We build survey aircraft to order for single customers, mostly mine and pipeline operators who have to check the ground along cleared corridors without sending people in.
We need a survey drone with a sensor pod, about 40 a year.

1. The pod, up to 0.67 kg complete, carries ground radar, induction coils, a magnetometer, hyperspectral and colour cameras and a gamma detector. The magnetometer sits at least 130 mm from the pod's upright axis.
2. The pod turns about the upright axis without end, at 60°/s. In a steady 10 m/s wind it leans less than 15°, and its lean is recorded with each reading.
3. Take-off mass is 4.0 kg, pod included.
4. It hovers for 12 minutes on 22.2 V, to suit our chargers, and draws 960 W in hover.
5. The structure carries 52 N of lift on each side.
6. It lands, rotors turning, in our dock: a slot 1,250 mm wide, 400 mm fore and aft and 780 mm high. It rests on two forks of 10 mm plate, 150 mm to each side of the middle and 500 mm above the floor. Each fork is 30 mm wide between upright flanks.
7. One person changes the battery or the pod in the field without tools, and can't fit either the wrong way round.
8. A switch on the hull and a radio command each take the power from every drive.
9. It works outdoors in rain and dust, up to 35 °C.

Our shop and its regular suppliers cover casting, milling, turning, moulding, sheet metal, welding, plastic and metal printing, gear cutting, extrusion, wood and foam work and circuit boards, besides the usual model-aircraft and electronics catalogues.

---

**What the slot and the lift demand**

The slot is long and narrow, so large rotors fit only in one line across the aircraft. The structural load is 52 N upward at each rotor axis. On 4.0 kg, 104 N is 2.7 g, so I size what hangs or stands inside for 3 g.

Twelve minutes at 960 W takes 192 Wh. Six 7.4 V, 5 Ah packs in two strings of three give 22.2 V, 10 Ah and 222 Wh, which leaves 14%. They weigh 1.53 kg, the largest single share of the mass.

**Choices that shape the aircraft**

| Question | Taken | Weighed against it | Why that loses |
|---|---|---|---|
| Rotor layout | two coaxial pairs, 330 mm across at most | four corner rotors | In 400 mm their discs stay under 200 mm: 0.126 m² swept against 0.171 m², so about 17% more ideal power |
| Fore-and-aft control | each nacelle tilts about its arm | swashplates | Hinged blades and several servos a side, where tilt needs one |
| Levelling the pod | it hangs in a damped universal joint | two more gimbal motors | About 50 g each, with encoders and leads, for accuracy that a 15° lean doesn't ask for |

A 15-inch propeller would pass the slot level, but not at full tilt: 190.5 × cos 20° + 63.5 × sin 20° = 201 mm from the middle, against 200. Thirteen inches reaches 177 mm.

**Arms, frame and skins**

Each arm is a 25 x 23 mm carbon tube in a milled socket. The rotor axis is 256 mm beyond the socket's mouth, so 52 N gives 13.3 N m; over 435 mm³ that is 31 MPa. At the side plate the moment is 15.3 N m. The two lower M4 screws, 69 mm under the upper pair, take it at about 110 N each.

The side plates are folded 1.5 mm sheet. A strut runs from each flange to the lower bulkhead and makes the corner a triangle. The skins carry none of the lift, so their walls can be 0.8 to 1 mm. Only the bowl holds the pod, and webs lead that pull to its four screws. On the forks the printed shoulders carry the aircraft, about 23 N each at rest; before release their 1 mm walls have to be calculated for a hard landing.

**Rotors**

Each of the four 500 W outrunners drives its rotor directly. The upper rotor carries the 330 mm propeller and a second blade pair of 285 mm; the lower rotor has one pair of 320 mm and turns the other way.

A 7.5 g lower blade, its mass at about 80 mm, pulls 420 N at 8,000 rpm. Its M3 screw stands in a fork, so two sections of 5 mm² share that at 42 MPa. The hubs are 7075, and the printed cowls only cover them.

**The powered axes**

| Axis | Needed | Available |
|---|---|---|
| Tilt | about 0.12 N m: 0.5 kg at 50 mm radius, 20° in 0.12 s | 0.6 N m rated, 1.7 peak, from a 0.9 N m servo through 17:34 teeth |
| Tilt speed | 333°/s, midway in that swing | 750 / 2 = 375°/s |
| Pan | about 0.03 N m for starting and for wind on the stalk | 0.1 N m rated, 0.15 peak, direct |

The rotor axis crosses the tilt axis, so lift puts no torque on the servo. A hollow 12 mm spindle in two bearings takes the bending: 52 N × 36 mm over 142 mm³ is 13 MPa at the outboard bearing. A pin in a slot stops the tilt at ±24°; control uses ±20°.

Tilted rotors can only pitch the aircraft if its mass hangs below them. The pod does that, with the centre of mass an estimated 55 mm under the arms. A sense wire through the pod therefore has to be closed before the drives arm.

**The hanging pod**

The boom turns in two 15 x 24 mm bearings, 23 mm apart, on four rubber isolators. The pan motor is hollow and carries a slip ring, so turning has no end.

Under the boom, an acetal ring on four pins lets the pod swing 20° each way. Two oil dashpots damp it. Wind of 10 m/s pushes the pod with about 1 N against 5.3 N of weight, so it leans about 11°. The pod board's own sensor records the lean. The magnetometer stands out on a carbon stalk, away from the steel and the currents.

**Materials and processes for forty a year**

| Pieces | Material | Process | What it asks of the shape |
|---|---|---|---|
| Skins, cowls, cassette, pod shells | PA12 | powder printing | thin walls; lugs, ribs and ducts printed in, no tooling |
| Side plates, lower bulkhead, deck | 5052-H32 | laser, brake where folded | bend radius of one thickness |
| Upper bulkhead, pan carrier | 6061-T6 | laser | flat |
| Arm sockets, motor mounts | 6061-T6 | milling | 3.5 mm inside corners in the mounts |
| Sleeves, pylons, pan and coupling pieces | 6061-T6 | turning | round, few cross holes |
| Spindles, tilt wheels, rotor hubs | 7075-T6 | turning, milling, hobbing | |
| Tilt pinions | brass C360 | turning, broaching, hobbing | |
| Gimbal ring and neck; lens bezel and stalk ends | acetal; ASA | turning | |
| Light rings; pan tether; antenna petals | acrylic; stainless; brass C260 | laser | flat |
| Heat sink | 6063-T6 | sawn profile | one constant section |

Motors, servos, blades, carbon tubes, bearings, fans, dashpots, sensors and electronic modules are bought.

**Wires, heat and the stop**

Six 2.2 mm phase wires run inside each torque tube and only twist as the nacelle tilts. One 4.5 mm cable serves the pod through slip ring and boom.

The speed controllers lie on the aluminium side plates, with a fan on each pair. For 76 W in the capsule, 4 l/s of air warms by 76 / (1.2 × 1,005 × 0.004) = 16 K.

The hull switch and a radio relay's contact are in series. Opening either one turns off the transistor switch on the power board that feeds all seven drives. With only one, a switch that failed closed would defeat both stops, so the board needs a second in series. Before each arming the board then has to open each for a moment, and the flight controller may arm only if the drive bus sags both times. At 0.5 mΩ the second switch would add 50² × 0.0005 = 1.3 W in hover.

**Building it and working on it**

Frame and power board come first, then the shell, the bonded arms and the nacelles. Deck, pan drive, dome and pod follow, and the propellers go on last.

The battery slides in behind a hatch with two captive thumb screws. Its feet are 2 and 3.5 mm high in matching rails, so it enters one way. The pod hangs on a hand-turned M20 nut, and a keyed spigot has to enter before the thread catches.

**Check against the brief**

1. Pod of 0.67 kg: met, about 0.54 kg. Magnetometer at 130 mm: met, its near end is at 150 mm.
2. Endless pan at 60°/s: met by the torque above. Lean under 15°: to be tested, about 11° expected and recorded.
3. Take-off mass of 4.0 kg: **missed**, the tally is about 4.6 kg. Printed nylon skins and metal plates are the price of building without moulds. To lose 0.6 kg before release, the skins have to be laminated in moulds after all, at the price of tooling, and the packs need lighter cells. What each saves has to be worked out, and the cells tested at full power.
4. Voltage: met. Twelve minutes at 960 W: to be tested. Lifting 4.6 kg takes 470 W ideally, so 960 W needs 49% overall efficiency. At 1,100 W the packs would be empty after 12 minutes.
5. 52 N a side: to be tested. The side plates are the tight place, at an estimated 150 MPa with the nacelles fully tilted, against a yield of about 190 MPa.
6. Dock: met in size, the landing to be tested. The aircraft is 1,108 mm wide and 687 mm high, and the rotors need 354 mm fore and aft at full tilt. The stalk has to point fore or aft, since sideways it would strike a fork on the way down; at full lean it then reaches 193 mm from the middle. The feet are 28 mm wide, with soles 435 mm above the nose, so on the forks the top stands at 500 + 687 − 435 = 752 mm.
7. Tool-free changes, one way only: **missed** in the field, as the aircraft has no legs to stand on there; on two open forks both changes work. Before release it therefore needs a folding stand with two such forks and a rest that steadies the hull, so that drawing the battery tips neither the stand nor the aircraft on its narrow feet. The stand's height, its spread on rough ground and its joints have to be worked out.
8. Hull switch and radio stop: met by the circuit while its one transistor switch works, **missed** if that fails closed. Before release the power board needs the second switch and the test before arming.
9. Rain, dust and 35 °C: to be tested. The speed controllers may settle near 85 °C, and the air round the packs may reach 35 + 16 = 51 °C; both have to be checked against the suppliers' ratings at full current.

The model doesn't yet contain the changes named in points 3, 7 and 8: it still has the printed skins and the present cells, and it lacks the stand and the second transistor switch.

Other weak spots:
- Lift grows with power to the 2/3, so 2,000 W of motors gives about 74 N, only 1.6 times the weight. At 4.0 kg it would be 1.9 times; how much of it gusts and tilt use up must be known before release.
- Neither tilt servo has a spare. Unless a calculation shows that one nacelle can steer the aircraft down with the other stuck, each side needs a second servo.
- The frame's lowest mode is estimated at 33 Hz, which the rotors pass on run-up. The speed controllers have to be set to cross it quickly, and the arms' sway there calculated.

design.py (build123d, millimetres) builds the pieces and their assembly, and ends with product, the parts list, where each made piece names the folder of its shop programs. Its other words: bodies: what moves as one, the first standing still; joins: how the copies of a body hold; joints: a tree, each at 0 in the pose drawn; stops: copies that meet at the end of a range; loops: pins that close a linkage; couples: gears, screws, belts and cables; cables: drawn only; order: each copy with the way it comes from, and how far; show: about six seconds of the product at work; stands: false if it is held, hung or bolted down; bends: pressed aside as the other moves; yearly: how many are made in a year; spec: the ratings, loads, sizes and flows of such a product; drives: what moves each axis; tools: tool points with their payload; balances: it walks, flies, swims or balances. Part 1 of 5:

FILE: design.py
"""Survey drone: a capsule, two tilting coaxial rotor pairs, and a sensor pod that hangs in a gimbal on a panning boom."""
import math
from functools import cache

from build123d import *

# ---------------------------------------------------------------- axes
ARM_Z, GIMBAL_Z, COUPLING_Z, ROTOR_X = 478, 164, 242, 389
TILT, STOP_ANGLE, SWING = 20, 24, 20  # ranges and the tilt's hard stop in degrees; the pan is endless

# ---------------------------------------------------------------- capsule, heights from the arms' axis
WALL, THIN, GAP = 1, 0.8, 0.2
BELLY_Z, BELLY_SEAM, BOWL_ARC, BOWL_TOP = -147, 72.5, 52.5, -98.5
RING_Z, RING_H, RING_W, WAIST_R = -94, 6, 3, 107.5
BELLY_R = WAIST_R - BOWL_ARC + math.sqrt(BOWL_ARC ** 2 - (BOWL_TOP - BELLY_Z) ** 2)
SHELL_Z, SEAM_Z, SEAM_R = RING_Z + RING_H, 88, 104
CROWN_Z, CROWN_KNEE, KNEE_ARC, TOP_Z = 165, (54, 173.5), 45, 181
CROWN_R = math.sqrt(SEAM_R ** 2 - (CROWN_Z - SEAM_Z) ** 2)
SEAM_ANGLE, SEAM_W, SEAM_DEPTH, LAP, LAP_DEPTH = 33.5, 1, 0.8, 4, 2.1
SEAM_RIB, HOOPS, HOOP_DEPTH = 4, (SHELL_Z, -66, 16), 2.6  # ribs behind each seam and round the centre shell
HOOD_X, HOOD_W, HOOD_Z = 110, 28, (38, 64)
HATCH_W, HATCH_Z, HATCH_SCREW_X, HATCH_LUG_Y, HANDLE_Z = 108, (-83.5, 83), 46.5, 88, 10
HATCH_LIP, GASKET_GAP, GASKET_T, GRIP_Z, SILL_DEPTH = 3.2, 1, 1.4, -22, 6  # the foam gasket is squeezed to its gap
HATCH_RIBS, HATCH_RIB_ANGLE, PAD, PAD_SQUEEZE = (-55, 50), 26, (40, 8, 5), 1.5  # the foam pad pushes the cassette onto its stop
PANEL_X, PANEL_Z, PANEL_DEPTH = (11, 57), (-85, -67), 0.2  # recess for the type plate
CROWN_CAP_R = 28
ANTENNA_X, ANTENNA_Z, ANTENNA_H = 43, 176.5, 32
SWITCH_Y, SWITCH_Z = 102, 103
SHELL_SCREW_R, SHELL_SCREW_ANGLE, SHELL_LUG_H = 94, 30, 3
DOME_ANGLES, DOME_SCREW_Z, DOME_LUG_R = (15, 70, 110, 165), 94, 102.2  # the dome's screws go in from outside, on the back
SHELL_SCREWS = [(i * SHELL_SCREW_R * math.cos(math.radians(SHELL_SCREW_ANGLE)), j * SHELL_SCREW_R * math.sin(math.radians(SHELL_SCREW_ANGLE))) for i in (1, -1) for j in (1, -1)]
BOWL_X, BOWL_Y, CLIP_X, CLIP_Z, CLIP_L, PAN_CABLE, POD_CABLE, COUPLER = 57, 23, 66, -103, 4, 4, 4.5, (6.5, 20)
DRAIN_R, DRAIN_D, PLINTH_H, PAN_DRIVER = 44, 3, 6, (60, 0)
BOWL_SCREWS = [(i * BOWL_X, j * BOWL_Y) for i in (1, -1) for j in (1, -1)]
BELLY_FAN, SIDE_FAN = (50, 10, 40), (30, 7, 24)  # width, depth and pitch of the holes
INTAKE_Y, INTAKE_Z, INTAKE_SLOT, INTAKE_SLOTS, INTAKE_BAR = 66, -122, (5.4, 22.5), 7, (1.6, 3.2)  # cooling air comes in under the bowl's back
OUTLET_R, OUTLET_Z, OUTLET_ANGLE, OUTLET_WINDOW = 107, (126, 138, 152), 27, (134, 146)  # and leaves downward, from a hood on the dome's back

# ---------------------------------------------------------------- frame, battery and avionics
BAY, PLATE_T, DECK_T = 80, 1.5, 1
TRAY_T, TRAY_L, TRAY_FLANGE = 1, 180, 12
TRAY_Z = -BAY - TRAY_T
SIDE_T, SIDE_X, SIDE_W, SIDE_FLANGE, SIDE_TOP, FOOT_W = 1.5, 94, 66, 12, 74, 11
TRAY_W, SIDE_BOTTOM = SIDE_W - 2 * SIDE_T, -BAY - TRAY_FLANGE  # the lower bulkhead lies between the side plates' flanges
JOINT_X, JOINT_Z, JOINT_HOLE, STRUT_TOP, STRUT_W, STRUT_EYE = (48, 85.5), -87, 3.2, -15, 6, 9  # a strut runs down from each flange, and makes the corner a triangle
SIDE_LEAD_Z, BUSH_HOLE = -42, 10
FOOT_X, FOOT_Y = 83.5, 22
FRAME_SCREWS = [(i * FOOT_X, j * FOOT_Y) for i in (1, -1) for j in (1, -1)]
PACK = (25, 47, 138)  # hard-case 2S pack
PACK_POST, CASSETTE_FLOOR, CASSETTE_FOOT = 13, 1.5, 3
CASSETTE_X, CASSETTE_Y = 1.5 * PACK[0] + 0.3 + WALL, PACK[1] + 0.3 + WALL
PACK_TOP = -BAY + CASSETTE_FLOOR + PACK[2]
PACKS = [(i * PACK[0], j * PACK[1] / 2) for j in (1, -1) for i in (-1, 0, 1)]
RIM_Z, LID_X, LID_Y, FEET = 76.5, CASSETTE_X + 2, PACK[1] / 2, {1: 2, -1: 3.5}  # the feet differ in height, so the cassette goes in one way only
BEAM_W, BEAM_Z, LID_BOSS = 5.4, (73.8, 79), 8.5  # a beam of the lid crosses each row of packs, from screw to screw
RAIL_X, RAIL_Y, RAIL_PLAY, FLARE_Y, FLARE, APRON_Y, APRON_T = 45.5, 23, 0.3, 68, (4, 2), 43, 2.5  # the mouth flares sideways and upward
FUSE_X, FUSE_Z, FUSE_HOLDER, FUSE_SCREW_X = 15, 42, (46, 20, 14), 27  # covered holder for a MIDI fuse, M5 studs on 30 mm
PLUG, PLUG_NOSE, PLUG_Y, PLUG_Z, PLUG_POLE = (24, 12, 16), (20, 8, 8), -64, 69, 7
NOSE_WALL, SOCKET_L, FUNNEL_L, SOCKET_Y, SOCKET_SCREW = 1.5, 16, 10, -72, 19
SOCKET_FLANGE, SOCKET_FLOAT, SOCKET_LEDGE, RETAINER_T = (29, 17, 2), 0.6, 3, 2  # the flange floats sideways between the holder's ledge and the retainer
BALANCE_SOCKET, BALANCE_Z = (22, 6, 8), 66
POWER_BOARD, BOARD_Y, BOARD_CORNER, POWER_HOLES, BOARD_T, STANDOFF_H = (110, 100), 5, 5, (80, 78), 1.6, 6
POWER_Z = BAY + STANDOFF_H
POWER_PLUGS = {"battery": (0, -39.5), "throttles": (45, 29.5), "servo": (11, 29.5), "lamp": (23, 29.5), "flight controller": (3, 39), "computer": (25, 39),
               "arming switch": (-17, 39), "radio cut": (-28, 39), "pod": (-27, -39), "pan": (46, -31), "side fan": (45, 49), "belly fan": (35, 49), "modem": (-33, 49)}  # each side has its throttles, servo, lamp and fan plugs
ESC_PAD_X, ESC_Y, ESC_POLE, WIRE_HOLE, MAIN_WIRE_HOLE, ESC_Z, ESC = 49, 16, 6, 3.75, 4.4, 52, (7, 24, 34)
MOTOR_SOCKET, MOTOR_SOCKET_Z = (16, 7, 10), -12
FAN_Z, FAN_POST = 51, 25  # on each side a fan stands on two posts, and blows on the speed controllers
FAN_POSTS = [(0, FAN_Z + side * SIDE_FAN[2] / math.sqrt(2)) for side in (1, -1)]
SPACER_H = 30
DECK_Z = BAY + PLATE_T + SPACER_H
AVIONICS_Z = DECK_Z + STANDOFF_H
CONTROLLER_HOLES = [(i * 15.25, j * 15.25) for i in (1, -1) for j in (1, -1)]  # 30.5 mm flight controller pattern
COMPUTER_X, MODEM_X, RECEIVER_X, RECEIVER_Y, RELAY_Y, GNSS_Z = 48, -42, -69, -13, 15, 173
COMPUTER_HOLES = [(i * 24.5, y) for i in (1, -1) for y in (-39, 19)]  # 58 x 49 single-board computer pattern

# ---------------------------------------------------------------- arms, x from the capsule's axis
SADDLE_X, SADDLE_W, SADDLE_TOP, SADDLE_KNEE, SADDLE_BOTTOM, SADDLE_HEEL = 113, 64, 37, -40, -58, 32
SHOULDER_DRAINS = [(109.5, SADDLE_BOTTOM), (148.5, -43)]  # x and height, under heel and foot
ROOT_X, ROOT_D, TIP_X, TIP_D = 128, 41, 333, 28
BOSS = [(SADDLE_X - 1, 4, 25, 27), (ROOT_X, 2.5, 22.5, 25)]  # x, height, half width, half depth
FIN = [(ROOT_X + GAP, 9, 16, 18.3), (172, 14.5, 4, 5.5)]
KEEL = [(130, -25, 9.5), (325, -20.5, 8)]  # x, height, radius
KEEL_TIP = [(325, -21.5, 7), (336, -21.5, 7), (346, -21.3, 6.8), (356, -20, 5.3), (366, -18.5, 3)]
LIGHT_X, LIGHT_Z, KEEL_SEAMS, KEEL_PANEL = 332, -25.3, (297, 342), (313, 22, 4)  # the panel's x, length and height
SPAR_D, SPAR_BORE, TUBE_D, TUBE_BORE, GLUE = 25, 23, 12, 10, 0.1
SOCKET_T, SOCKET_D, SPAR_SEAT, JOURNAL, PINION_JOURNAL, BUSH_WALL, BUSH_L = 5, 27.5, 39, 15, 8, 1, 4
SHOULDER_SCREWS = [(j * y, z) for j in (1, -1) for y, z in ((16, 24), (19, -45))]
SOCKET_DOWELS, WELL_D, SHELL_OPENING = [(0.8 * y, 0.8 * z) for y, z in SHOULDER_SCREWS[1::2]], 7.4, 1.5
MODULE, WHEEL_TEETH, PINION_TEETH, GEAR_W, BACKLASH = 1, 34, 17, 5, 0.08
GEAR_X, WHEEL_HUB, WHEEL_LIP, STOP_R, STOP_DEPTH, STOP_PIN_D = 88, 3, 2, 12.5, 3.5, 3
SERVO_HOLES, SERVO_POST = (-13, 30), 15
PINION_Y = -sum(SERVO_HOLES) / 2  # the servo lies centred under the arm
PINION_Z = -math.sqrt((MODULE * (WHEEL_TEETH + PINION_TEETH) / 2) ** 2 - PINION_Y ** 2)
SERVO_POSTS = [(PINION_Y + y, PINION_Z) for y in SERVO_HOLES]
SPLINE_D, SPLINE_ROOT, SPLINE_TEETH = 6, 5.4, 25  # 25-tooth servo spline
SLEEVE_X, SLEEVE_END, TILT_BEARING, PRESS = 312, 356, (12, 21, 5), 0.01  # 6801 in N7; the inboard one sits on k5, the outboard one slides on
SLEEVE_RELIEF, SLEEVE_SEAM, SEAM_CUTTER = (12.6, 23, 37), (27, 39, 0.3), (12, 0.6)  # radius and ends; ends and depth; diameter and width
SPINDLE_X, SPINDLE_SOCKET, SPINDLE_END, SPINDLE_BORE, SPINDLE_FLAT, SPINDLE_BUSH = 296, 13, 375, 7.5, 1.3, (9, 3)

# ---------------------------------------------------------------- nacelles, from where the rotor axis meets the arm's
MOUNT_D, MOUNT_H, MOUNT_FLAT, MOUNT_WALL, MOUNT_FLOOR = 70, 20, 32, 1.2, 2
MOUNT_TOP = MOUNT_H / 2
MOUNT_BOSS, LEAD_HOLE, PILOT_D, PILOT_DEPTH = (18, 16), 19, 62, 1.2
CLAMP_X, CLAMP_Y, CLAMP, CLAMP_GAP, CLAMP_SINK = -24.5, 9, (11, 26, 4), 0.4, 2.5  # its screws are tightened to 1 N m
CLAMP_POCKET = (CLAMP[0] + 0.2, 32)  # it runs out past the screws' bosses
PYLON_R, PYLON_ANGLES = 28.5, (30, 120, 240, 330)
NOTCH_ANGLE, NOTCH_CUTTER, NOTCH_H, NOTCH_DEPTH = 55, 12, 3, 0.4
MOTOR_D, MOTOR_H, MOTOR_SHAFT, MOTOR_PCD, PROP_PCD = 45, 32, 17.5, 25, 12  # 4010 outrunner
LOWER_MOTOR_Z, PYLON_FLOOR = -28, -19.5
PYLON_VENTS, PYLON_VENT_D = (22.8, (-90, -45, 45, 90)), 5
BELL_TOP, BELL_BOTTOM = MOUNT_TOP + MOTOR_H, LOWER_MOTOR_Z - MOTOR_H
COWL_D, COWL_H, COWL_TOP_D, COWL_CHAMFER, UPPER_COWL_Z, LOWER_COWL_Z = 68, 31, 58, 6, 15, -57.5
SEAT_D, PROP_Z, HUB_D, HUB_H, CAP_H, CAP_ARC = 27, 54, 36, 11, 7.5, 30
SHAFT_BORE, SEAT_SINK, CAP_SEAT, STEM_R, CAP_RECESS = 4.02, 4.5, 2.5, 3.1, (31, 19, 2.2)
CUP_R, CUP_WALL, CUP_DISC, HUB_VENT_R, HUB_VENT_D = MOTOR_D / 2 + 0.5, 1, 2, 18.3, 8
FORK_R, FORK_TIP, BLADE_SCREW_R, EARS, TANG = 25, 32.8, 29, (2, 3), (12, 4)  # ears under the head and tapped; a blade's flat tang
DRIVE_CAP_D, DRIVE_CAP_Z, VANE_R, VANES, WASHER_T = 65, (-74, -61.5), 27.5, 6, 0.8
PITCH, ROOT_ANGLE = 165, 30  # 6.5 inch
TOP_BLADE_Z, MIDDLE_BLADE_Z, LOWER_BLADE_Z = 63.5, 27, -41
TOP_BLADE = [(14, 13, 5, -2.5), (22, 15, 4.5, -2), (34, 24, 4, -0.5), (50, 31, 3.5, 0), (80, 34, 3, 0), (105, 30, 2.5, 0), (135, 20, 1.9, 0), (155, 10, 1.3, 0), (165, 3, 1, 0)]  # radius, chord, thickness, rise
MIDDLE_BLADE = [(35, 21, 4.5, 0), (42, 27, 4.2, 0), (52, 30, 3.8, 0), (75, 31, 3.2, 0), (100, 25, 2.6, 0), (122, 16, 2, 0), (135, 9, 1.5, 0), (142.5, 3, 1.2, 0)]
LOWER_BLADE = [(35, 21, 5, 0), (43, 26, 4.6, 0), (58, 34, 4.2, 0), (82, 35, 3.5, 0), (108, 29, 2.8, 0), (134, 19, 2.1, 0), (151, 10, 1.5, 0), (160, 3, 1.2, 0)]

# ---------------------------------------------------------------- belly and boom, heights from the arms' axis
FLANGE_D, FLANGE_Z, FLANGE_SCREW_R, FLANGE_STUD, LUG_R, LUG_D, LUG_Z = 74, -163, 33.5, (3, 5), 22.5, 14, -172
ISOLATOR_X, ISOLATOR_Y, ISOLATOR_Z, ISOLATOR_H, ISOLATOR_D, BELLY_HOLE = 45, 33, -139, 8, 8, 57
ISOLATORS = [(i * ISOLATOR_X, j * ISOLATOR_Y) for i in (1, -1) for j in (1, -1)]
PAN_BEARING, PAN_BEARINGS, HOUSING_D, HOUSING_FLANGE, HOUSING_SCREW_R = (15, 24, 5), (-6, -29), 26, (41, 3), 17  # two 6802, heights from the carrier's underside
PAN_Z, CARRIER_T, TETHER_R, TETHER_T = ISOLATOR_Z + ISOLATOR_H, 2, 32, 0.3
PAN_TOP, PAN_FLANGE, PAN_HUB_T, PAN_ROTOR_PCD, PAN_STATOR_PCD = CARRIER_T + SPACER_H, 11, 4, 22, 19
PAN_MOTOR_D, PAN_MOTOR_H, PAN_HUB_R, PAN_SCREW_Z = 35, PAN_TOP - PAN_FLANGE, 8.6, 4.5  # 2808 gimbal motor
SLIP_RING, SLIP_FLANGE, SLIP_STUB, SLIP_LEAD_Z = (12.5, 15), (24, 1.5), (6.7, 7), 11  # capsule slip ring
FERRULE_D, FERRULE_Z, BOOM_D, BOOM_BORE, BOOM_L, BOOM_SOCKET = 15, -190, 11, 9, 58, 18
FLUTES, FLUTE_R, FLUTE_D, FLUTE_L = 6, 8.3, 3, (10, 5)  # on the upper and the lower ferrule
KEY_D, KEY_Z, KEY_FLOOR, COUPLING_THREAD, COUPLING_SEAT = 2, 2, 5.3, 20, 6  # M20 x 1
COUPLING_SPIGOT, COUPLING_BORE, THREAD_L = (13, 6.5), 9, 4.5  # the key stops a wrongly turned spigot 1 mm before the thread can catch
LOCK_RING, LOCK_GROOVE, LOCK_Z = (15, 1.5), (15.4, 2), 9  # the O-ring that keeps the nut from turning; it passes under the nut's thread
LOCK_BORE, LOCK_LAND, LOCK_STEP, LOCK_LEAD = 17.7, 17.2, 4, 18  # a lead-in of 18 degrees takes the ring into the nut's bore

# ---------------------------------------------------------------- pod, heights from the gimbal's centre
COLLAR_D, COLLAR_Z, HUB_TOP, STEM_D = 28, (11.5, 23.5), 32, 16
HUB_BUSH_L = 20  # it stands out of the hub's bore, so that the cables swing on nylon
GIMBAL_RING, HUB_BORE, PIN_D, PIN_L, DAMPER_GAP, BOOT_D, BOOT_T, BOOT_BEAD = (19.5, 28, 8), 7, 3, 10, 1.75, 46, 0.5, 1.5
STOP_D, STOP_Z, NECK_FOOT, NECK_RING = 33, -13.5, -4.5, (52, 1)  # the hub's stop flange lies under the neck, away from the boot; an O-ring seals the neck on the cap
DASHPOT_D, DASHPOT_L, DASHPOT_STROKE, STUD_H, STUD_THREAD, BALL_D = 7, (5.5, 33.5), 18, 9, 3, 5
HUB_BALL, CAP_BALL = (3, 13.5, STOP_Z - STUD_H), (-45, 16, -27)  # of the dashpot along x; the other is its mirror image
NECK_D, NECK_Z, SKIRT_D, NECK_SCREW_R = 55, (3, 10.5), 42, 24.5
POD_R, CONE_R, CONE_Z, POD_RING_Z, POD_RING_H, POD_SEAM = 57.5, 30, -18, -39, 5, 27
POD_CAP_Z, CHASSIS_Z, CHASSIS_T = POD_RING_Z + POD_RING_H, -110, 2
BASE_W, BASE_CORNER, BASE_CHAMFER, BASE_Z, NOSE_Z, NOSE_D = 128, 8, 10, -148, -164, (70, 42)
POD_BOARD_D, POD_BOARD_T, POD_BOARD_HOLE, POD_BOARD_R, BASE_SCREW_R, NOSE_SCREW_R = 104, 1.2, 14, 48, 50, 27
BASE_ANGLES = (60, 120, 240, 300)
LENS_D, LENS_Z, LENS_ANGLE, LENS_OFFSET = 42, -87, 52, 20
LENS_SOCKET, BEZEL_L, HOOD_L, SPIGOT_L, CAMERA_D, WINDOW = {1: 82, -1: 74}, 11, 26, 11, 27.5, (31, 1.5)
STALK_Z, STALK_D, STALK_BORE, BRACKET_X, BRACKET_SCREW = -53, 9, 7, -68, 13.5
STALK_X, STALK_L, HEAD_X, HEAD_L, HEAD_D, HEAD_CAP = -75, 72, -138, 39, 19, 6
BRACKET_SEAT = -60.5
PETAL, PETAL_T, PETAL_Z = [(49, 15.5), (11.5, 15.5), (9.5, 12), (1.5, 5), (5, 0.5), (24.5, 0.5)], 0.3, -129.5
DETECTOR, DETECTOR_D, DETECTOR_H, RADAR_Z, RADAR, RADAR_HOLES = (4.5, 2.5), 32, 50, -75, (34, 56, 10), 44  # detector and radar balance cameras and stalk
SINK, SINK_FINS, SINK_FIN = (42, 62, 1.2), 6, (1, 13)  # the radar's heat sink stands in the open air, on the barrel's back
EAVES_Z, RING_GASKET, GASKET_SEAT = -113.5, (112, 109, 1), 0.7  # the barrel's roof laps over the base; a foam ring seals the light ring
FEED_X, FEED_Z, FEED_D = 14, 3, 1  # each feed wire is soldered through its petal
BARREL_SEAM_X, LENS_SEAM, LENS_LEDGE = -34, (0.5, 0.2), (10, 20)  # the ledge under the long lens barrel: width and length
POD_PLUGS = {"boom": (0, -27), "magnetometer": (-40, -12), "colour camera": (-28, 4), "hyperspectral camera": (28, 4),
             "detector": (0, 34), "radar": (22, -34), "rangefinder": (-22, -34)}

CORNER_R = 3.5  # inside corners of milled pieces
PIN_FIT, BUSH_FIT = 0.02, 0.08  # dowel holes are reamed so much under, plastic bushes are so much over
UP, DOWN, OUT, IN, BACK, FRONT = (0, 0, 1), (0, 0, -1), (1, 0, 0), (-1, 0, 0), (0, 1, 0), (0, -1, 0)
ON, UNDER = (Align.CENTER, Align.CENTER, Align.MIN), (Align.CENTER, Align.CENTER, Align.MAX)
M3_CLEAR, M25_CLEAR, TAPPING_CLEAR, TAPPING_PILOT, CLINCH_HOLE, CLINCH_M4_HOLE, INSERT_HOLE = 3.4, 2.9, 2.6, 1.7, 4.2, 5.4, 4


# ================================================================ sketches that several pieces share
def polar(r, angle):
    return r * math.cos(math.radians(angle)), r * math.sin(math.radians(angle))


def circle_of(r, count, start=0):
    return [polar(r, start + 360 * k / count) for k in range(count)]


def at(x, y, z, way=UP):
    """A place whose z axis points along way."""
    return Plane((x, y, z), z_dir=way).location


def chamfered(points):
    """A corner (a, b, c) is broken by c."""
    out = []
    for before, here, after in zip([points[-1], *points], points, [*points[1:], points[0]]):
        if len(here) == 2:
            out.append(here)
            continue
        for other in (before, after):
            share = here[2] / math.dist(here[:2], other[:2])
            out.append((here[0] + (other[0] - here[0]) * share, here[1] + (other[1] - here[1]) * share))
    return out


def outline(points, plane=Plane.XZ, radius=0):
    with BuildSketch(plane) as sketch:
        with BuildLine():
            Polyline(*chamfered(points), close=True)
        make_face()
        if radius:
            fillet(sketch.vertices(), radius)
    return sketch.sketch


def four_ways(quarter):
    """A quarter outline, mirrored about both axes."""
    half = quarter + [(-x, y) for x, y in reversed(quarter)]
    return half + [(x, -y) for x, y in reversed(half)]


def discs(rows, grow=0):
    """Round sections along x, from rows of x, height and radius."""
    sections = []
    for x, z, r in rows:
        with BuildSketch(Plane.YZ.offset(x)) as sketch:
            with Locations((0, z)):
                Circle(r + grow)
        sections.append(sketch.sketch)
    return sections


def ovals(rows, grow=0):
    sections = []
    for x, z, wide, deep in rows:
        with BuildSketch(Plane.YZ.offset(x)) as sketch:
            with Locations((0, z)):
                Ellipse(wide + grow, deep + grow)
        sections.append(sketch.sketch)
    return sections


@cache
def capsule_face(inset):
    """The capsule's whole section, inset from its skin."""
    with BuildSketch() as sketch:
        with BuildLine():
            Line((0, BELLY_Z), (BELLY_R, BELLY_Z))
            RadiusArc((BELLY_R, BELLY_Z), (WAIST_R, BOWL_TOP), -BOWL_ARC)
            Polyline((WAIST_R, BOWL_TOP), (WAIST_R, SHELL_Z), (SEAM_R, SEAM_Z))
            RadiusArc((SEAM_R, SEAM_Z), (CROWN_R, CROWN_Z), -SEAM_R)
            RadiusArc((CROWN_R, CROWN_Z), CROWN_KNEE, -KNEE_ARC)
            TangentArc((0, TOP_Z), CROWN_KNEE, tangent=(1, 0))
            mirror(about=Plane.YZ)
        make_face()
        if inset:
            offset(amount=-inset, kind=Kind.INTERSECTION)
    return sketch.sketch


def skin(z0, z1, outer=0, inner=WALL, turn=0):
    """Half a section of the capsule between two heights and two depths under its skin; solid without inner."""
    with BuildSketch(Plane.XZ.rotated((0, 0, turn))) as sketch:
        add(capsule_face(outer))
        if inner:
            add(capsule_face(inner), mode=Mode.SUBTRACT)
        with Locations((0, z0)):
            Rectangle(2 * WAIST_R, z1 - z0, align=Align.MIN, mode=Mode.INTERSECT)
    return sketch.sketch


def seam_middles(angle):
    """Four upright seams, this far to each side of front and back."""
    return [middle + side * angle for middle in (90, 270) for side in (1, -1)]


def seam_turns(angle, radius, width=SEAM_W):
    """Where each seam starts, and how wide it is, in degrees."""
    sweep = math.degrees(width / radius)
    return [(middle - sweep / 2, sweep) for middle in seam_middles(angle)]


def saddle(x, inset=0):
    r = SADDLE_W / 2
    with BuildSketch(Plane.YZ.offset(x)) as sketch:
        with BuildLine():
            Polyline((-r, SADDLE_TOP - r), (-r, SADDLE_KNEE), (-SADDLE_HEEL / 2, SADDLE_BOTTOM), (SADDLE_HEEL / 2, SADDLE_BOTTOM), (r, SADDLE_KNEE), (r, SADDLE_TOP - r))
            ThreePointArc((r, SADDLE_TOP - r), (0, SADDLE_TOP), (-r, SADDLE_TOP - r))
        make_face()
        if inset:
            offset(amount=-inset, kind=Kind.INTERSECTION)
    return sketch.sketch


def arm_radius(x):
    return (ROOT_D + (TIP_D - ROOT_D) * (x - ROOT_X) / (TIP_X - ROOT_X)) / 2


def gear(teeth):
    """Involute teeth, 20 degrees, one of them on the x axis."""
    pitch, angle = MODULE * teeth / 2, math.radians(20)
    base, root, tip = pitch * math.cos(angle), pitch - 1.25 * MODULE, pitch + MODULE
    involute = lambda r: math.tan(math.acos(min(base / r, 1))) - math.acos(min(base / r, 1))
    half = lambda r: math.degrees((math.pi * MODULE / 2 - BACKLASH) / (2 * pitch) + involute(pitch) - involute(r))
    low = max(base, root)
    radii = [low + (tip - low) * k / 4 for k in range(5)]
    with BuildSketch() as sketch:
        with BuildLine():
            for k in range(teeth):
                middle = 360 * k / teeth
                for side in (-1, 1):
                    Spline(*[polar(r, middle + side * half(r)) for r in radii])
                    Line(polar(root, middle + side * half(low)), polar(low, middle + side * half(low)))
                Line(polar(tip, middle - half(tip)), polar(tip, middle + half(tip)))
                Line(polar(root, middle + half(low)), polar(root, middle + 360 / teeth - half(low)))
        make_face()
    return sketch.sketch


def spline_points(play=0):
    return [polar((SPLINE_D if k % 2 else SPLINE_ROOT) / 2 + play, 180 * k / SPLINE_TEETH) for k in range(2 * SPLINE_TEETH)]


def blade(rows, z, hand, turn):
    """Cambered sections at the propeller's pitch. hand 1 lifts when it turns anticlockwise, seen from above."""
    sections = []
    for radius, chord, thick, rise in rows:
        angle = min(math.atan(PITCH / (2 * math.pi * radius)), math.radians(ROOT_ANGLE))
        place = lambda u, v: (hand * ((0.3 - u) * chord * math.cos(angle) - v * math.sin(angle)), z + rise + (0.3 - u) * chord * math.sin(angle) + v * math.cos(angle))
        side = lambda way: [place(u, 0.1 * chord * (u * (1 - u) - 0.21) + way * max(share * thick, 0.85) / 2) for u, share in ((0, 0.3), (0.1, 0.75), (0.3, 1), (0.65, 0.7), (1, 0))]
        with BuildSketch(Plane.YZ.rotated((0, 0, turn)).offset(radius)) as sketch:
            with BuildLine():
                Spline(*side(1))
                Line(side(1)[-1], side(-1)[-1])
                Spline(*reversed(side(-1)))
                ThreePointArc(side(-1)[0], place(-0.3 / chord, -0.021 * chord), side(1)[0])
            make_face()
        sections.append(sketch.sketch)
    return sections


def lens_plane(side, along=0):
    """On a camera's axis, z looking out. side 1 is the right."""
    x, y = polar(1, LENS_ANGLE - 90)
    return Plane((side * (x * along - y * LENS_OFFSET), y * along + x * LENS_OFFSET, LENS_Z), x_dir=(-side * y, x, 0), z_dir=(side * x, y, 0))


def base_plan(z, inset=0):
    half, corner = BASE_W / 2 - inset, BASE_CORNER - 0.6 * inset
    return outline(four_ways([(half, half - corner), (half - corner, half)]), Plane.XY.offset(z))


# ================================================================ capsule
def hatch_field(grow):
    """The hatch's outline, grown so much, as a block through the back of the shell."""
    with BuildPart() as field:
        with BuildSketch(Plane.XZ.offset(-WAIST_R / 2)):
            with Locations((0, sum(HATCH_Z) / 2)):
                RectangleRounded(HATCH_W + 2 * grow, HATCH_Z[1] - HATCH_Z[0] + 2 * grow, HATCH_LIP + 0.5 + grow)
        extrude(amount=-WAIST_R)
    return field.part


def hatch_layer(outer, inner, grow):
    """What lies between two depths under the skin, within the hatch's grown outline."""
    with BuildPart() as layer:
        revolve(skin(SHELL_Z, SEAM_Z, outer, inner), Axis.Z)
        add(hatch_field(grow), mode=Mode.INTERSECT)
    return layer.part


def round_the_dome(r):
    return [at(*polar(r, angle), DOME_SCREW_Z, (*polar(1, angle), 0)) for angle in DOME_ANGLES]


@cache
def make_centre_shell():
    lug_z, landing = BAY + PLATE_T, WALL + GASKET_GAP
    with BuildPart() as lugs:
        with Locations((0, 0, lug_z)), Locations(*SHELL_SCREWS):
            Cylinder(4, SHELL_LUG_H, align=ON)
        for x, y in SHELL_SCREWS:
            with Locations(Location((x, y, lug_z), math.degrees(math.atan2(y, x)))):
                Box(12, 8, SHELL_LUG_H, align=(Align.MIN, Align.CENTER, Align.MIN))
        with Locations(*round_the_dome(DOME_LUG_R)):
            Cylinder(4, 5, align=UNDER)
        revolve(skin(SHELL_Z, CROWN_Z, WALL + GAP + 0.1, None), Axis.Z, mode=Mode.INTERSECT)
    with BuildPart() as hatch_lugs:
        with Locations(*[(side * (HATCH_SCREW_X + 6), HATCH_LUG_Y - 3, HANDLE_Z) for side in (1, -1)]):
            Box(20, 6, 9)
        with Locations(*[(side * (HATCH_W / 2 + 1), HATCH_LUG_Y, HANDLE_Z) for side in (1, -1)]):
            Box(7, 6, 9)
        revolve(skin(SHELL_Z, SEAM_Z, landing + GAP, None), Axis.Z, mode=Mode.INTERSECT)
    with BuildPart() as panel:
        revolve(skin(*PANEL_Z, -1, PANEL_DEPTH), Axis.Z)
        with Locations((sum(PANEL_X) / 2, -WAIST_R, 0)):
            Box(PANEL_X[1] - PANEL_X[0], WAIST_R, 2 * SEAM_Z, mode=Mode.INTERSECT)
    with BuildPart() as shell:
        revolve(skin(SHELL_Z, SEAM_Z - GAP), Axis.Z)
        for z in HOOPS:
            revolve(skin(z, z + 1.5, WALL / 2, HOOP_DEPTH), Axis.Z)
        revolve(skin(lug_z + 0.5, SEAM_Z - GAP, WALL / 2, LAP_DEPTH), Axis.Z)
        revolve(skin(lug_z + 1, SEAM_Z + LAP, WALL + GAP, LAP_DEPTH), Axis.Z)  # lap under the dome
        for turn, sweep in seam_turns(SEAM_ANGLE, WAIST_R, SEAM_RIB):
            revolve(skin(SHELL_Z + 0.5, lug_z + 0.8, WALL / 2, WALL + SEAM_DEPTH, turn), Axis.Z, sweep)
        add(hatch_layer(WALL / 2, landing + WALL, 1.5))  # the hatch's gasket lands on an unbroken lip
        for turn, sweep in seam_turns(SEAM_ANGLE, WAIST_R):
            revolve(skin(SHELL_Z - 1, SEAM_Z, -1, SEAM_DEPTH, turn), Axis.Z, sweep, mode=Mode.SUBTRACT)
        add(hatch_layer(-1, landing, 0), mode=Mode.SUBTRACT)
        add(hatch_field(-HATCH_LIP), mode=Mode.SUBTRACT)
        add(panel, mode=Mode.SUBTRACT)
        revolve(skin(-BAY - APRON_T - 1.5, -BAY - APRON_T, landing + GAP, SILL_DEPTH, 90 - HATCH_RIB_ANGLE), Axis.Z, 2 * HATCH_RIB_ANGLE)  # the sill carries the battery tray
        add(lugs)
        add(hatch_lugs)
        for side in (1, -1):
            hood = lambda inset, root: outline([(side * root, HOOD_Z[0] + inset), (side * (HOOD_X - inset), HOOD_Z[0] + inset), (side * (HOOD_X - inset), HOOD_Z[1] - 3 - inset / 2), (side * (HOOD_X - 5), HOOD_Z[1] - inset), (side * root, HOOD_Z[1] - inset)])
            extrude(hood(0, SEAM_R - 1), HOOD_W / 2, both=True)
            extrude(hood(WALL, SEAM_R - 5), HOOD_W / 2 - WALL, both=True, mode=Mode.SUBTRACT)
            revolve(skin(HOOD_Z[0] + 0.5, HOOD_Z[1] - 8, 0.1, WALL + 0.1, 90 - 90 * side - 8), Axis.Z, 16)  # a baffle higher than the vents; the lowest vent drains it
            with Locations(*[(side * HOOD_X, 0, HOOD_Z[0] + WALL + 0.9 + 4 * k) for k in range(3)]):  # vents
                Box(4, HOOD_W - 6, 2, mode=Mode.SUBTRACT)
            extrude(saddle(side * SIDE_X, SHELL_OPENING), 20, dir=(side, 0, 0), mode=Mode.SUBTRACT)
            with Locations(at(side * HATCH_SCREW_X, HATCH_LUG_Y, HANDLE_Z, BACK)):
                Cylinder(INSERT_HOLE / 2, 8, align=UNDER, mode=Mode.SUBTRACT)
        with Locations((0, 0, lug_z)), Locations(*SHELL_SCREWS):
            Cylinder(M3_CLEAR / 2, SHELL_LUG_H, align=ON, mode=Mode.SUBTRACT)
        with Locations(*round_the_dome(DOME_LUG_R)):
            Cylinder(INSERT_HOLE / 2, 12, mode=Mode.SUBTRACT)
    return shell.part


HATCH_SEAT, PAD_Y = HATCH_LUG_Y + 9.5, HATCH_LUG_Y + PAD[2] - PAD_SQUEEZE  # the handle ends at the lugs' face


@cache
def make_hatch():
    screws = lambda y: [at(side * HATCH_SCREW_X, y, HANDLE_Z, BACK) for side in (1, -1)]
    with BuildPart() as hatch:
        revolve(skin(*HATCH_Z), Axis.Z)
        with Locations((0, PAD_Y, HANDLE_Z)):  # the bar that holds the cassette home
            Box(2 * HATCH_SCREW_X, 20, 1.6, align=(Align.CENTER, Align.MIN, Align.CENTER))
            Box(PAD[0], 1.2, PAD[1], align=(Align.CENTER, Align.MIN, Align.CENTER))
        for z in HATCH_RIBS:
            revolve(skin(z - WALL / 2, z + WALL / 2, WALL / 2, 4, 90 - HATCH_RIB_ANGLE), Axis.Z, 2 * HATCH_RIB_ANGLE)
        with Locations((0, WAIST_R - 13, GRIP_Z)):
            Box(38, 20, 20, align=(Align.CENTER, Align.MIN, Align.CENTER))
        revolve(skin(*HATCH_Z, 0, None), Axis.Z, mode=Mode.INTERSECT)
        add(hatch_field(-0.3), mode=Mode.INTERSECT)
        with Locations((0, WAIST_R - 13 + WALL, GRIP_Z)):  # finger pocket, undercut at its top
            Box(38 - 2 * WALL, 8, 20 - 2 * WALL, align=(Align.CENTER, Align.MIN, Align.CENTER), mode=Mode.SUBTRACT)
        with Locations((0, WAIST_R - 5, GRIP_Z - 2.5)):
            Box(38 - 2 * WALL, 8, 15 - 2 * WALL, align=(Align.CENTER, Align.MIN, Align.CENTER), mode=Mode.SUBTRACT)
        with Locations(*screws(HATCH_LUG_Y)):
            Cylinder(3.4, HATCH_SEAT - HATCH_LUG_Y, align=ON)
            Cylinder(M3_CLEAR / 2, 20, align=ON, mode=Mode.SUBTRACT)
        with Locations(*screws(HATCH_SEAT)):
            Cylinder(4.8, 5, align=ON, mode=Mode.SUBTRACT)
    return hatch.part


@cache
def make_hatch_gasket():
    with BuildPart() as gasket:
        add(hatch_layer(WALL, WALL + GASKET_T, -0.6))
        add(hatch_field(0.2 - HATCH_LIP), mode=Mode.SUBTRACT)
    return gasket.part


@cache
def make_dome():
    boss_z, (mouth, eaves, ridge), root = SEAM_Z + LAP, OUTLET_Z, SEAM_R - 24
    with BuildPart() as hood:
        for inset, mode in ((0, Mode.ADD), (THIN, Mode.SUBTRACT)):
            half = OUTLET_ANGLE - math.degrees(inset / root)
            section = [(root, mouth), (OUTLET_R - inset, mouth), (OUTLET_R - inset, eaves - inset / 2), (root, ridge - 1.2 * inset)]
            revolve(outline(section, Plane.XZ.rotated((0, 0, 90 - half))), Axis.Z, 2 * half, mode=mode)
        revolve(skin(SEAM_Z, CROWN_Z, WALL / 2, None), Axis.Z, mode=Mode.SUBTRACT)
    with BuildPart() as dome:
        lap = skin(CROWN_Z - 4, CROWN_Z - GAP, 0, LAP_DEPTH) + skin(CROWN_Z - GAP, CROWN_Z + 3, WALL + GLUE, LAP_DEPTH)  # under the crown
        revolve(skin(SEAM_Z + GAP, DOME_SCREW_Z + LAP) + skin(DOME_SCREW_Z + LAP, CROWN_Z - 4, 0, THIN) + lap, Axis.Z)
        for turn, sweep in seam_turns(SEAM_ANGLE, WAIST_R, SEAM_RIB):
            revolve(skin(boss_z + 0.3, CROWN_Z - 3, WALL / 2, WALL + SEAM_DEPTH, turn), Axis.Z, sweep)
        for turn, sweep in seam_turns(SEAM_ANGLE, WAIST_R):
            revolve(skin(boss_z + 1, CROWN_Z - 1, -1, SEAM_DEPTH, turn), Axis.Z, sweep, mode=Mode.SUBTRACT)
        revolve(skin(*OUTLET_WINDOW, -1, LAP_DEPTH, 91 - OUTLET_ANGLE), Axis.Z, 2 * OUTLET_ANGLE - 2, mode=Mode.SUBTRACT)
        add(hood)
        with Locations(*round_the_dome(SEAM_R)):  # screw seats
            Cylinder(3.2, 0.8, align=UNDER)
            Cylinder(M3_CLEAR / 2, 6, mode=Mode.SUBTRACT)
        with Locations(at(0, SWITCH_Y + 2, SWITCH_Z, BACK)):  # seat of the arming switch
            Cylinder(9, 5, align=UNDER)
            Cylinder(6.15, 20, mode=Mode.SUBTRACT)
    return dome.part


@cache
def make_crown():
    with BuildPart() as crown:
        revolve(skin(CROWN_Z + GAP, TOP_Z + 1), Axis.Z)
        with BuildSketch(Plane.XZ):  # seam round the satellite receiver's window
            add(capsule_face(-1))
            add(capsule_face(WALL - THIN), mode=Mode.SUBTRACT)
            with Locations((CROWN_CAP_R, TOP_Z)):
                Rectangle(SEAM_W, 10, mode=Mode.INTERSECT)
        revolve(axis=Axis.Z, mode=Mode.SUBTRACT)
        with Locations(*[(side * ANTENNA_X, 0, ANTENNA_Z) for side in (1, -1)]):
            Cylinder(6.5, 4, align=UNDER)
            Cylinder(5.3, 4, align=ON, mode=Mode.SUBTRACT)
            Cylinder(3.25, 10, mode=Mode.SUBTRACT)  # 1/4-36 SMA bulkhead
        with BuildSketch(Plane.XY.offset(GNSS_Z)):  # seat of the satellite receiver
            Circle(17)
            Circle(14, mode=Mode.SUBTRACT)
        extrude(amount=TOP_Z - GNSS_Z - WALL)
        with Locations((0, 0, GNSS_Z + 2.5)):
            Box(40, 6, 3, mode=Mode.SUBTRACT)
    return crown.part


INTAKE_SCREWS = [(side * BELLY_FAN[2] / 2, INTAKE_Y + side * BELLY_FAN[2] / 2) for side in (1, -1)]


@cache
def make_bowl():
    floor, top, ring_r = BELLY_Z + WALL, TRAY_Z, WAIST_R - RING_W
    slot_pitch = INTAKE_SLOT[0] + INTAKE_BAR[0], INTAKE_SLOT[1] + INTAKE_BAR[0]
    with BuildPart() as grille:  # its bars are deeper than the skin
        with Locations((0, INTAKE_Y, BELLY_Z)):
            Box(BELLY_FAN[0] - THIN, INTAKE_BAR[0], INTAKE_Z - BELLY_Z, align=ON)
            with GridLocations(slot_pitch[0], 0, INTAKE_SLOTS - 1, 1):
                Box(INTAKE_BAR[0], BELLY_FAN[0] - THIN, INTAKE_Z - BELLY_Z, align=ON)
        revolve(skin(BELLY_Z - 1, RING_Z, WALL / 2, INTAKE_BAR[1]), Axis.Z, mode=Mode.INTERSECT)
    with BuildPart() as intake:  # the belly fan stands on it
        with BuildSketch(Plane.XY.offset(INTAKE_Z)), Locations((0, INTAKE_Y)):
            RectangleRounded(BELLY_FAN[0], BELLY_FAN[0], 3)
            RectangleRounded(BELLY_FAN[0] - 2 * THIN, BELLY_FAN[0] - 2 * THIN, 3 - THIN, mode=Mode.SUBTRACT)
        extrude(amount=BELLY_Z - INTAKE_Z)
        add(grille)
        with Locations((0, 0, INTAKE_Z)), Locations(*INTAKE_SCREWS):
            Cylinder((BELLY_FAN[0] - BELLY_FAN[2] - THIN) / 2, 7, align=UNDER)
            Cylinder(1.15, 7, align=UNDER, mode=Mode.SUBTRACT)
        revolve(skin(BELLY_Z - 1, RING_Z, WALL / 2, None), Axis.Z, mode=Mode.INTERSECT)
    with BuildPart() as bowl:
        revolve(skin(BELLY_Z - 1, floor) + skin(floor, RING_Z, 0, THIN), Axis.Z)
        revolve(outline([(WAIST_R - WALL / 2, RING_Z), (ring_r - GAP, RING_Z), (ring_r - GAP, RING_Z + 0.8), (ring_r - 1.8, RING_Z + 0.8), (ring_r - 1.8, SHELL_Z),
                         (ring_r - 2.8, SHELL_Z), (ring_r - 2.8, RING_Z - 1), (WAIST_R - WALL / 2, RING_Z - 1.4)]), Axis.Z)  # carries the light strip
        for turn in seam_middles(SEAM_ANGLE):
            extrude(skin(BELLY_Z + 2, RING_Z - 0.5, WALL / 2, WALL + SEAM_DEPTH, turn), SEAM_RIB / 2, both=True)
            extrude(skin(BELLY_Z + 2.5, RING_Z + 1, -1, SEAM_DEPTH, turn), SEAM_W / 2, both=True, mode=Mode.SUBTRACT)
        band = lambda width, z0, z1: outline([(BELLY_SEAM - width / 2, z0), (BELLY_SEAM + width / 2, z0), (BELLY_SEAM + width / 2, z1), (BELLY_SEAM - width / 2, z1)])
        revolve(band(3, floor - WALL / 2, floor + SEAM_DEPTH), Axis.Z)
        revolve(band(SEAM_W, BELLY_Z - 1, BELLY_Z + SEAM_DEPTH), Axis.Z, mode=Mode.SUBTRACT)
        with BuildSketch(Plane.XY.offset(floor)):  # ribs
            for x, y in ISOLATORS[:2]:
                Rectangle(2 * math.hypot(x, y), WALL, math.degrees(math.atan2(y, x)))
            Circle(FLANGE_D / 2 + 2)
            Circle(FLANGE_D / 2 + 2 - WALL, mode=Mode.SUBTRACT)
        extrude(amount=4)
        with BuildSketch(Plane.XY.offset(floor)):  # the isolators' bosses, webbed to the screw wells
            with Locations(*ISOLATORS):
                Circle(ISOLATOR_D / 2)
            for boss, well in zip(ISOLATORS, BOWL_SCREWS):
                SlotCenterPoint([(a + b) / 2 for a, b in zip(boss, well)], well, 3)
        extrude(amount=ISOLATOR_Z - floor)
        with Locations((0, 0, ISOLATOR_Z)), Locations(*ISOLATORS):
            Cylinder(INSERT_HOLE / 2, 6.5, align=UNDER, mode=Mode.SUBTRACT)
        with Locations((*PAN_DRIVER, floor)), GridLocations(0, 16, 1, 2):  # the pan driver stands clear of the floor
            Box(16, 3, PLINTH_H, align=ON)
        with Locations((0, 0, floor)), Locations(*BOWL_SCREWS):  # screw wells
            Cylinder(4.5, top - floor, align=ON)
        for side, bore in ((1, PAN_CABLE), (-1, COUPLER[0] + 2 * GLUE)):  # a clip for the pan drive's cable, and a ring for the pod cable's coupler
            with BuildSketch(Plane((0, -BOWL_Y, 0), (-side, 0, 0), (0, side, 0))):
                with Locations((-CLIP_X, CLIP_Z)):
                    Rectangle(CLIP_X - BOWL_X, 3, align=(Align.MIN, Align.CENTER))
                    Circle(bore / 2 + 1.2)
                    Circle(bore / 2, mode=Mode.SUBTRACT)
                    if side > 0:
                        Rectangle(bore, 0.85 * bore, align=(Align.MAX, Align.CENTER), mode=Mode.SUBTRACT)
            extrude(amount=CLIP_L / 2, both=True)
        with Locations((0, 0, top - 2)), Locations(*BOWL_SCREWS):
            Cylinder(3.5, top - BELLY_Z, align=UNDER, mode=Mode.SUBTRACT)
            Cylinder(M3_CLEAR / 2, 6, mode=Mode.SUBTRACT)
        with Locations(at(ring_r - 2.3, 0, RING_Z + 3, OUT)):
            Cylinder(1.5, 3, mode=Mode.SUBTRACT)
        add(intake)
        with Locations((0, INTAKE_Y, BELLY_Z)), GridLocations(*slot_pitch, INTAKE_SLOTS, 2):
            Box(*INTAKE_SLOT, INTAKE_Z - BELLY_Z - 8, align=ON, mode=Mode.SUBTRACT)
        with Locations((0, 0, BELLY_Z)):
            Cylinder(BELLY_HOLE / 2, 6, mode=Mode.SUBTRACT)
            with PolarLocations(DRAIN_R, 4):  # a drain between each two ribs
                Cylinder(DRAIN_D / 2, 6, mode=Mode.SUBTRACT)
            with PolarLocations(FLANGE_SCREW_R, 6, 30):
                Cylinder(TAPPING_CLEAR / 2, 6, mode=Mode.SUBTRACT)
    return bowl.part


@cache
def make_ring(outside, bore, height):
    with BuildPart() as ring:
        with BuildSketch():
            Circle(outside / 2)
            Circle(bore / 2, mode=Mode.SUBTRACT)
        extrude(amount=height)
    return ring.part


def make_body_light_ring():
    return make_ring(2 * WAIST_R, 2 * (WAIST_R - RING_W), RING_H)

@cache
def make_belly_flange():
    r = FLANGE_D / 2
    with BuildPart() as flange:
        revolve(outline([(0, FLANGE_Z), (r, FLANGE_Z, 1), (r, BELLY_Z), (r - THIN, BELLY_Z), (r - THIN, FLANGE_Z + THIN, 0.6), (0, FLANGE_Z + THIN)]), Axis.Z)
        with Locations((0, 0, LUG_Z)), PolarLocations(LUG_R, 4):
            Cylinder(LUG_D / 2, FLANGE_Z - LUG_Z, align=ON)
        fillet(flange.edges().group_by(Axis.Z)[0], 1.5)
        with Locations((-r - FLANGE_STUD[0] / 4, 0, BELLY_Z)):  # the stud on its left
            Cylinder(FLANGE_STUD[0] / 2, FLANGE_STUD[1], align=UNDER)
        with Locations((0, 0, BELLY_Z)), PolarLocations(FLANGE_SCREW_R, 6, 30):
            Cylinder(2.8, 8, align=UNDER)
            Cylinder(TAPPING_PILOT / 2, 7, align=UNDER, mode=Mode.SUBTRACT)
        with Locations((0, 0, LUG_Z + 1.5)), PolarLocations(LUG_R, 4):  # the lugs are sumps with a drain each
            Cylinder(LUG_D / 2 - WALL, 10, align=ON, mode=Mode.SUBTRACT)
            Cylinder(DRAIN_D / 2, 10, mode=Mode.SUBTRACT)
        with Locations((0, 0, FLANGE_Z)):
            Cylinder(FERRULE_D / 2 + 3, 6, mode=Mode.SUBTRACT)
    return flange.part


# ================================================================ frame and battery bay
def channel(plane, width, height, thickness):
    """A folded section, its bends one thickness in radius."""
    with BuildSketch(plane) as sketch:
        RectangleRounded(width, 3 * height, 2 * thickness, align=(Align.CENTER, Align.MIN))
        offset(amount=-thickness, mode=Mode.SUBTRACT)
        Rectangle(width, height, align=(Align.CENTER, Align.MIN), mode=Mode.INTERSECT)
    return sketch.sketch


TRAY_WINDOWS = [*[(0, j * 15, 44, 16) for j in (1, -1)], *[(i * 57, 0, 54, 33) for i in (1, -1)]]  # x, y, length, width
TRAY_HOLES = [(x, y, d) for spots, d in ((BOWL_SCREWS, CLINCH_HOLE), ([(i * RAIL_X, j * RAIL_Y) for i in (1, -1) for j in (1, -1)], TAPPING_CLEAR)) for x, y in spots]
WINDOW_R = 6


@cache
def make_lower_bulkhead():  # z runs down
    with BuildPart() as tray:
        extrude(channel(Plane.YZ, TRAY_W, TRAY_FLANGE, TRAY_T), TRAY_L / 2, both=True)
        with BuildSketch():
            for x, y, length, width in TRAY_WINDOWS:
                with Locations((x, y)):
                    RectangleRounded(length, width, WINDOW_R)
            for x, y, d in TRAY_HOLES:
                with Locations((x, y)):
                    Circle(d / 2)
        extrude(amount=TRAY_T, mode=Mode.SUBTRACT)
        with Locations(*[at(side * x, 0, -BAY - JOINT_Z, BACK) for side in (1, -1) for x in JOINT_X]):
            Cylinder(CLINCH_HOLE / 2, TRAY_W, mode=Mode.SUBTRACT)
    return tray.part


@cache
def make_upper_bulkhead():
    with BuildPart() as plate:
        with BuildSketch():
            add(outline(four_ways([(92, 26), (88, 53), (76, 54), (62, 45)]), Plane.XY, 4))
            add(outline([(-24, -38), (-24, SOCKET_Y - 5), (24, SOCKET_Y - 5), (24, -38)], Plane.XY, 3))
            RectangleRounded(152, 68, 8, mode=Mode.SUBTRACT)
            with Locations((0, SOCKET_Y + 13)):
                RectangleRounded(30, 24, 5, mode=Mode.SUBTRACT)
            with Locations(*FRAME_SCREWS, *[(side * SOCKET_SCREW, SOCKET_Y) for side in (1, -1)]):
                Circle(M3_CLEAR / 2, mode=Mode.SUBTRACT)
            with Locations(*[(side * SOCKET_SCREW, SOCKET_Y + 12) for side in (1, -1)]):  # for the socket holder's pegs
                Circle(M3_CLEAR / 2, mode=Mode.SUBTRACT)
            with Locations(*SHELL_SCREWS, *GridLocations(*POWER_HOLES, 2, 2).local_locations):
                Circle(CLINCH_HOLE / 2, mode=Mode.SUBTRACT)
        extrude(amount=PLATE_T)
    return plate.part


@cache
def make_deck():
    with BuildPart() as plate:
        with BuildSketch():
            add(outline([(90, 27), (-90, 27), (-90, -27), (COMPUTER_X - 34, -27), (COMPUTER_X - 29, -44), (COMPUTER_X + 29, -44), (90, -27)], Plane.XY, 4))
            RectangleRounded(22, 42, 5, mode=Mode.SUBTRACT)
            with Locations((COMPUTER_X, -8)):
                RectangleRounded(40, 58, 6, mode=Mode.SUBTRACT)
            with Locations((MODEM_X, 0)):
                RectangleRounded(24, 40, 5, mode=Mode.SUBTRACT)
            with Locations(*FRAME_SCREWS):
                Circle(M3_CLEAR / 2, mode=Mode.SUBTRACT)
            with Locations(*CONTROLLER_HOLES, *[(COMPUTER_X + x, y) for x, y in COMPUTER_HOLES]):
                Circle(CLINCH_HOLE / 2, mode=Mode.SUBTRACT)
        extrude(amount=DECK_T)
    return plate.part


SIDE_HOLES = [(0, 0, MODULE * (WHEEL_TEETH + 2) + 2), (0, SIDE_LEAD_Z, BUSH_HOLE), *[(y, z, CLINCH_M4_HOLE) for y, z in SHOULDER_SCREWS], (*SOCKET_DOWELS[0], PIN_D + 0.1),
              *[(y, z, CLINCH_HOLE) for y, z in FAN_POSTS]]
SIDE_WINDOWS = [(0, PINION_Z, 51, 16.5, 2), (-PINION_Y, PINION_Z, 20.5, 20.5, 10), (0, -69.5, 48, 33, 6), (*SOCKET_DOWELS[1], PIN_D + 1, PIN_D + 0.1, PIN_D / 2)]  # servo and pinion pass the first two; the last is a dowel's slot
FOOT_DEPTH = SIDE_X - FOOT_X - FOOT_W / 2


def side_flange():
    """One flange with its strut: x is the depth from the plate's back, y the height."""
    foot, head, bend = (SIDE_X - JOINT_X[0], JOINT_Z), (SIDE_X - JOINT_X[1], STRUT_TOP), 2 * SIDE_T
    with BuildSketch() as flange:
        add(outline([(bend, SIDE_BOTTOM), (SIDE_FLANGE, SIDE_BOTTOM), (SIDE_FLANGE, SIDE_TOP - 15), (FOOT_DEPTH + FOOT_W, SIDE_TOP - 5), (FOOT_DEPTH + FOOT_W, BAY - bend), (FOOT_DEPTH, BAY - bend),
                     (FOOT_DEPTH, SIDE_TOP + 2), (bend, SIDE_TOP)], Plane.XY))
        SlotCenterPoint([(a + b) / 2 for a, b in zip(foot, head)], head, STRUT_W)
        fillet([v for v in flange.vertices() if abs(v.X - SIDE_FLANGE) < GLUE and JOINT_Z < v.Y < STRUT_TOP - STRUT_W], SIDE_T)
        with Locations(*[(SIDE_X - x, JOINT_Z) for x in JOINT_X]):
            Circle(STRUT_EYE / 2)
            Circle(JOINT_HOLE / 2, mode=Mode.SUBTRACT)
    return flange.sketch


@cache
def make_side_plate():
    with BuildPart() as plate:
        extrude(channel(Plane.XZ.offset(-SIDE_BOTTOM), SIDE_W, 2 * SIDE_T, SIDE_T), SIDE_TOP - SIDE_BOTTOM, dir=BACK)
        for side in (1, -1):
            extrude(Plane((side * SIDE_W / 2, 0, 0), UP, IN).location * side_flange(), SIDE_T, dir=(-side, 0, 0))
        with BuildSketch(Plane.XY.offset(FOOT_DEPTH)):  # each flange ends in a foot under the upper bulkhead
            add(channel(Plane((0, BAY, 0), IN, UP), SIDE_W, 2 * SIDE_T, SIDE_T))
            Rectangle(2 * FOOT_Y - FOOT_W, 2 * BAY, mode=Mode.SUBTRACT)
        extrude(amount=FOOT_W)
        with BuildSketch():
            for x, y, d in SIDE_HOLES:
                with Locations((x, y)):
                    Circle(d / 2)
            for x, y, length, width, corner in SIDE_WINDOWS:
                with Locations((x, y)):
                    RectangleRounded(length, width, corner)
        extrude(amount=SIDE_T, mode=Mode.SUBTRACT)
        with Locations(*[at(side * FOOT_Y, BAY, SIDE_X - FOOT_X, BACK) for side in (1, -1)]):
            Cylinder(CLINCH_HOLE / 2, SIDE_T, align=UNDER, mode=Mode.SUBTRACT)
    return plate.part


@cache
def make_battery_tray():  # two rails from the front stop out to the hatch's sill
    front, apron, sill = -CASSETTE_Y - 2, APRON_Y, WAIST_R - WALL - GASKET_GAP - WALL - 0.5

    def rail(side, y, flare=0):
        inner, lip = CASSETTE_X + RAIL_PLAY + flare * FLARE[0], FEET[side] + RAIL_PLAY + flare * FLARE[1]
        groove = inner + CASSETTE_FOOT
        return outline([(side * x, z) for x, z in ((groove, 0), (groove + 1.6, 0), (groove + 1.6, lip + 1.6), (inner, lip + 1.6), (inner, lip), (groove, lip))], Plane.XZ.offset(-y))

    with BuildPart() as tray:
        with BuildSketch():
            with Locations((0, apron)):
                Rectangle(2 * (CASSETTE_X + RAIL_PLAY + CASSETTE_FOOT + FLARE[0] + 1.6), WAIST_R, align=(Align.CENTER, Align.MIN))
            Circle(sill, mode=Mode.INTERSECT)
            with Locations((0, apron + 25)):
                RectangleRounded(2 * CASSETTE_X - 14, 44, 6, mode=Mode.SUBTRACT)
        extrude(amount=-APRON_T)
        for side in FEET:
            extrude(rail(side, front), FLARE_Y - front, dir=BACK)
            loft([rail(side, FLARE_Y), rail(side, HATCH_LUG_Y + 2, 1)])
        with Locations((0, front, 0)):
            Box(2 * (CASSETTE_X + CASSETTE_FOOT + 1), 2, 5, align=(Align.CENTER, Align.MIN, Align.MIN))
        with GridLocations(2 * RAIL_X, 2 * RAIL_Y, 2, 2):
            Cylinder(2.8, 7, align=ON)
            Cylinder(TAPPING_PILOT / 2, 6, align=ON, mode=Mode.SUBTRACT)
    return tray.part


NOSE = (PLUG[0] + 2 * NOSE_WALL, PLUG[1] + 2 * NOSE_WALL)
PLUG_PLACE = Plane((0, PLUG_Y, PLUG_Z), OUT, FRONT).location
LID_SCREWS = [(i * LID_X, j * LID_Y) for i in (1, -1) for j in (1, -1)]
FUSE_Y = CASSETTE_Y + 6.5
FUSE_SCREWS = [at(side * FUSE_SCREW_X, FUSE_Y, FUSE_Z, BACK) for side in (1, -1)]
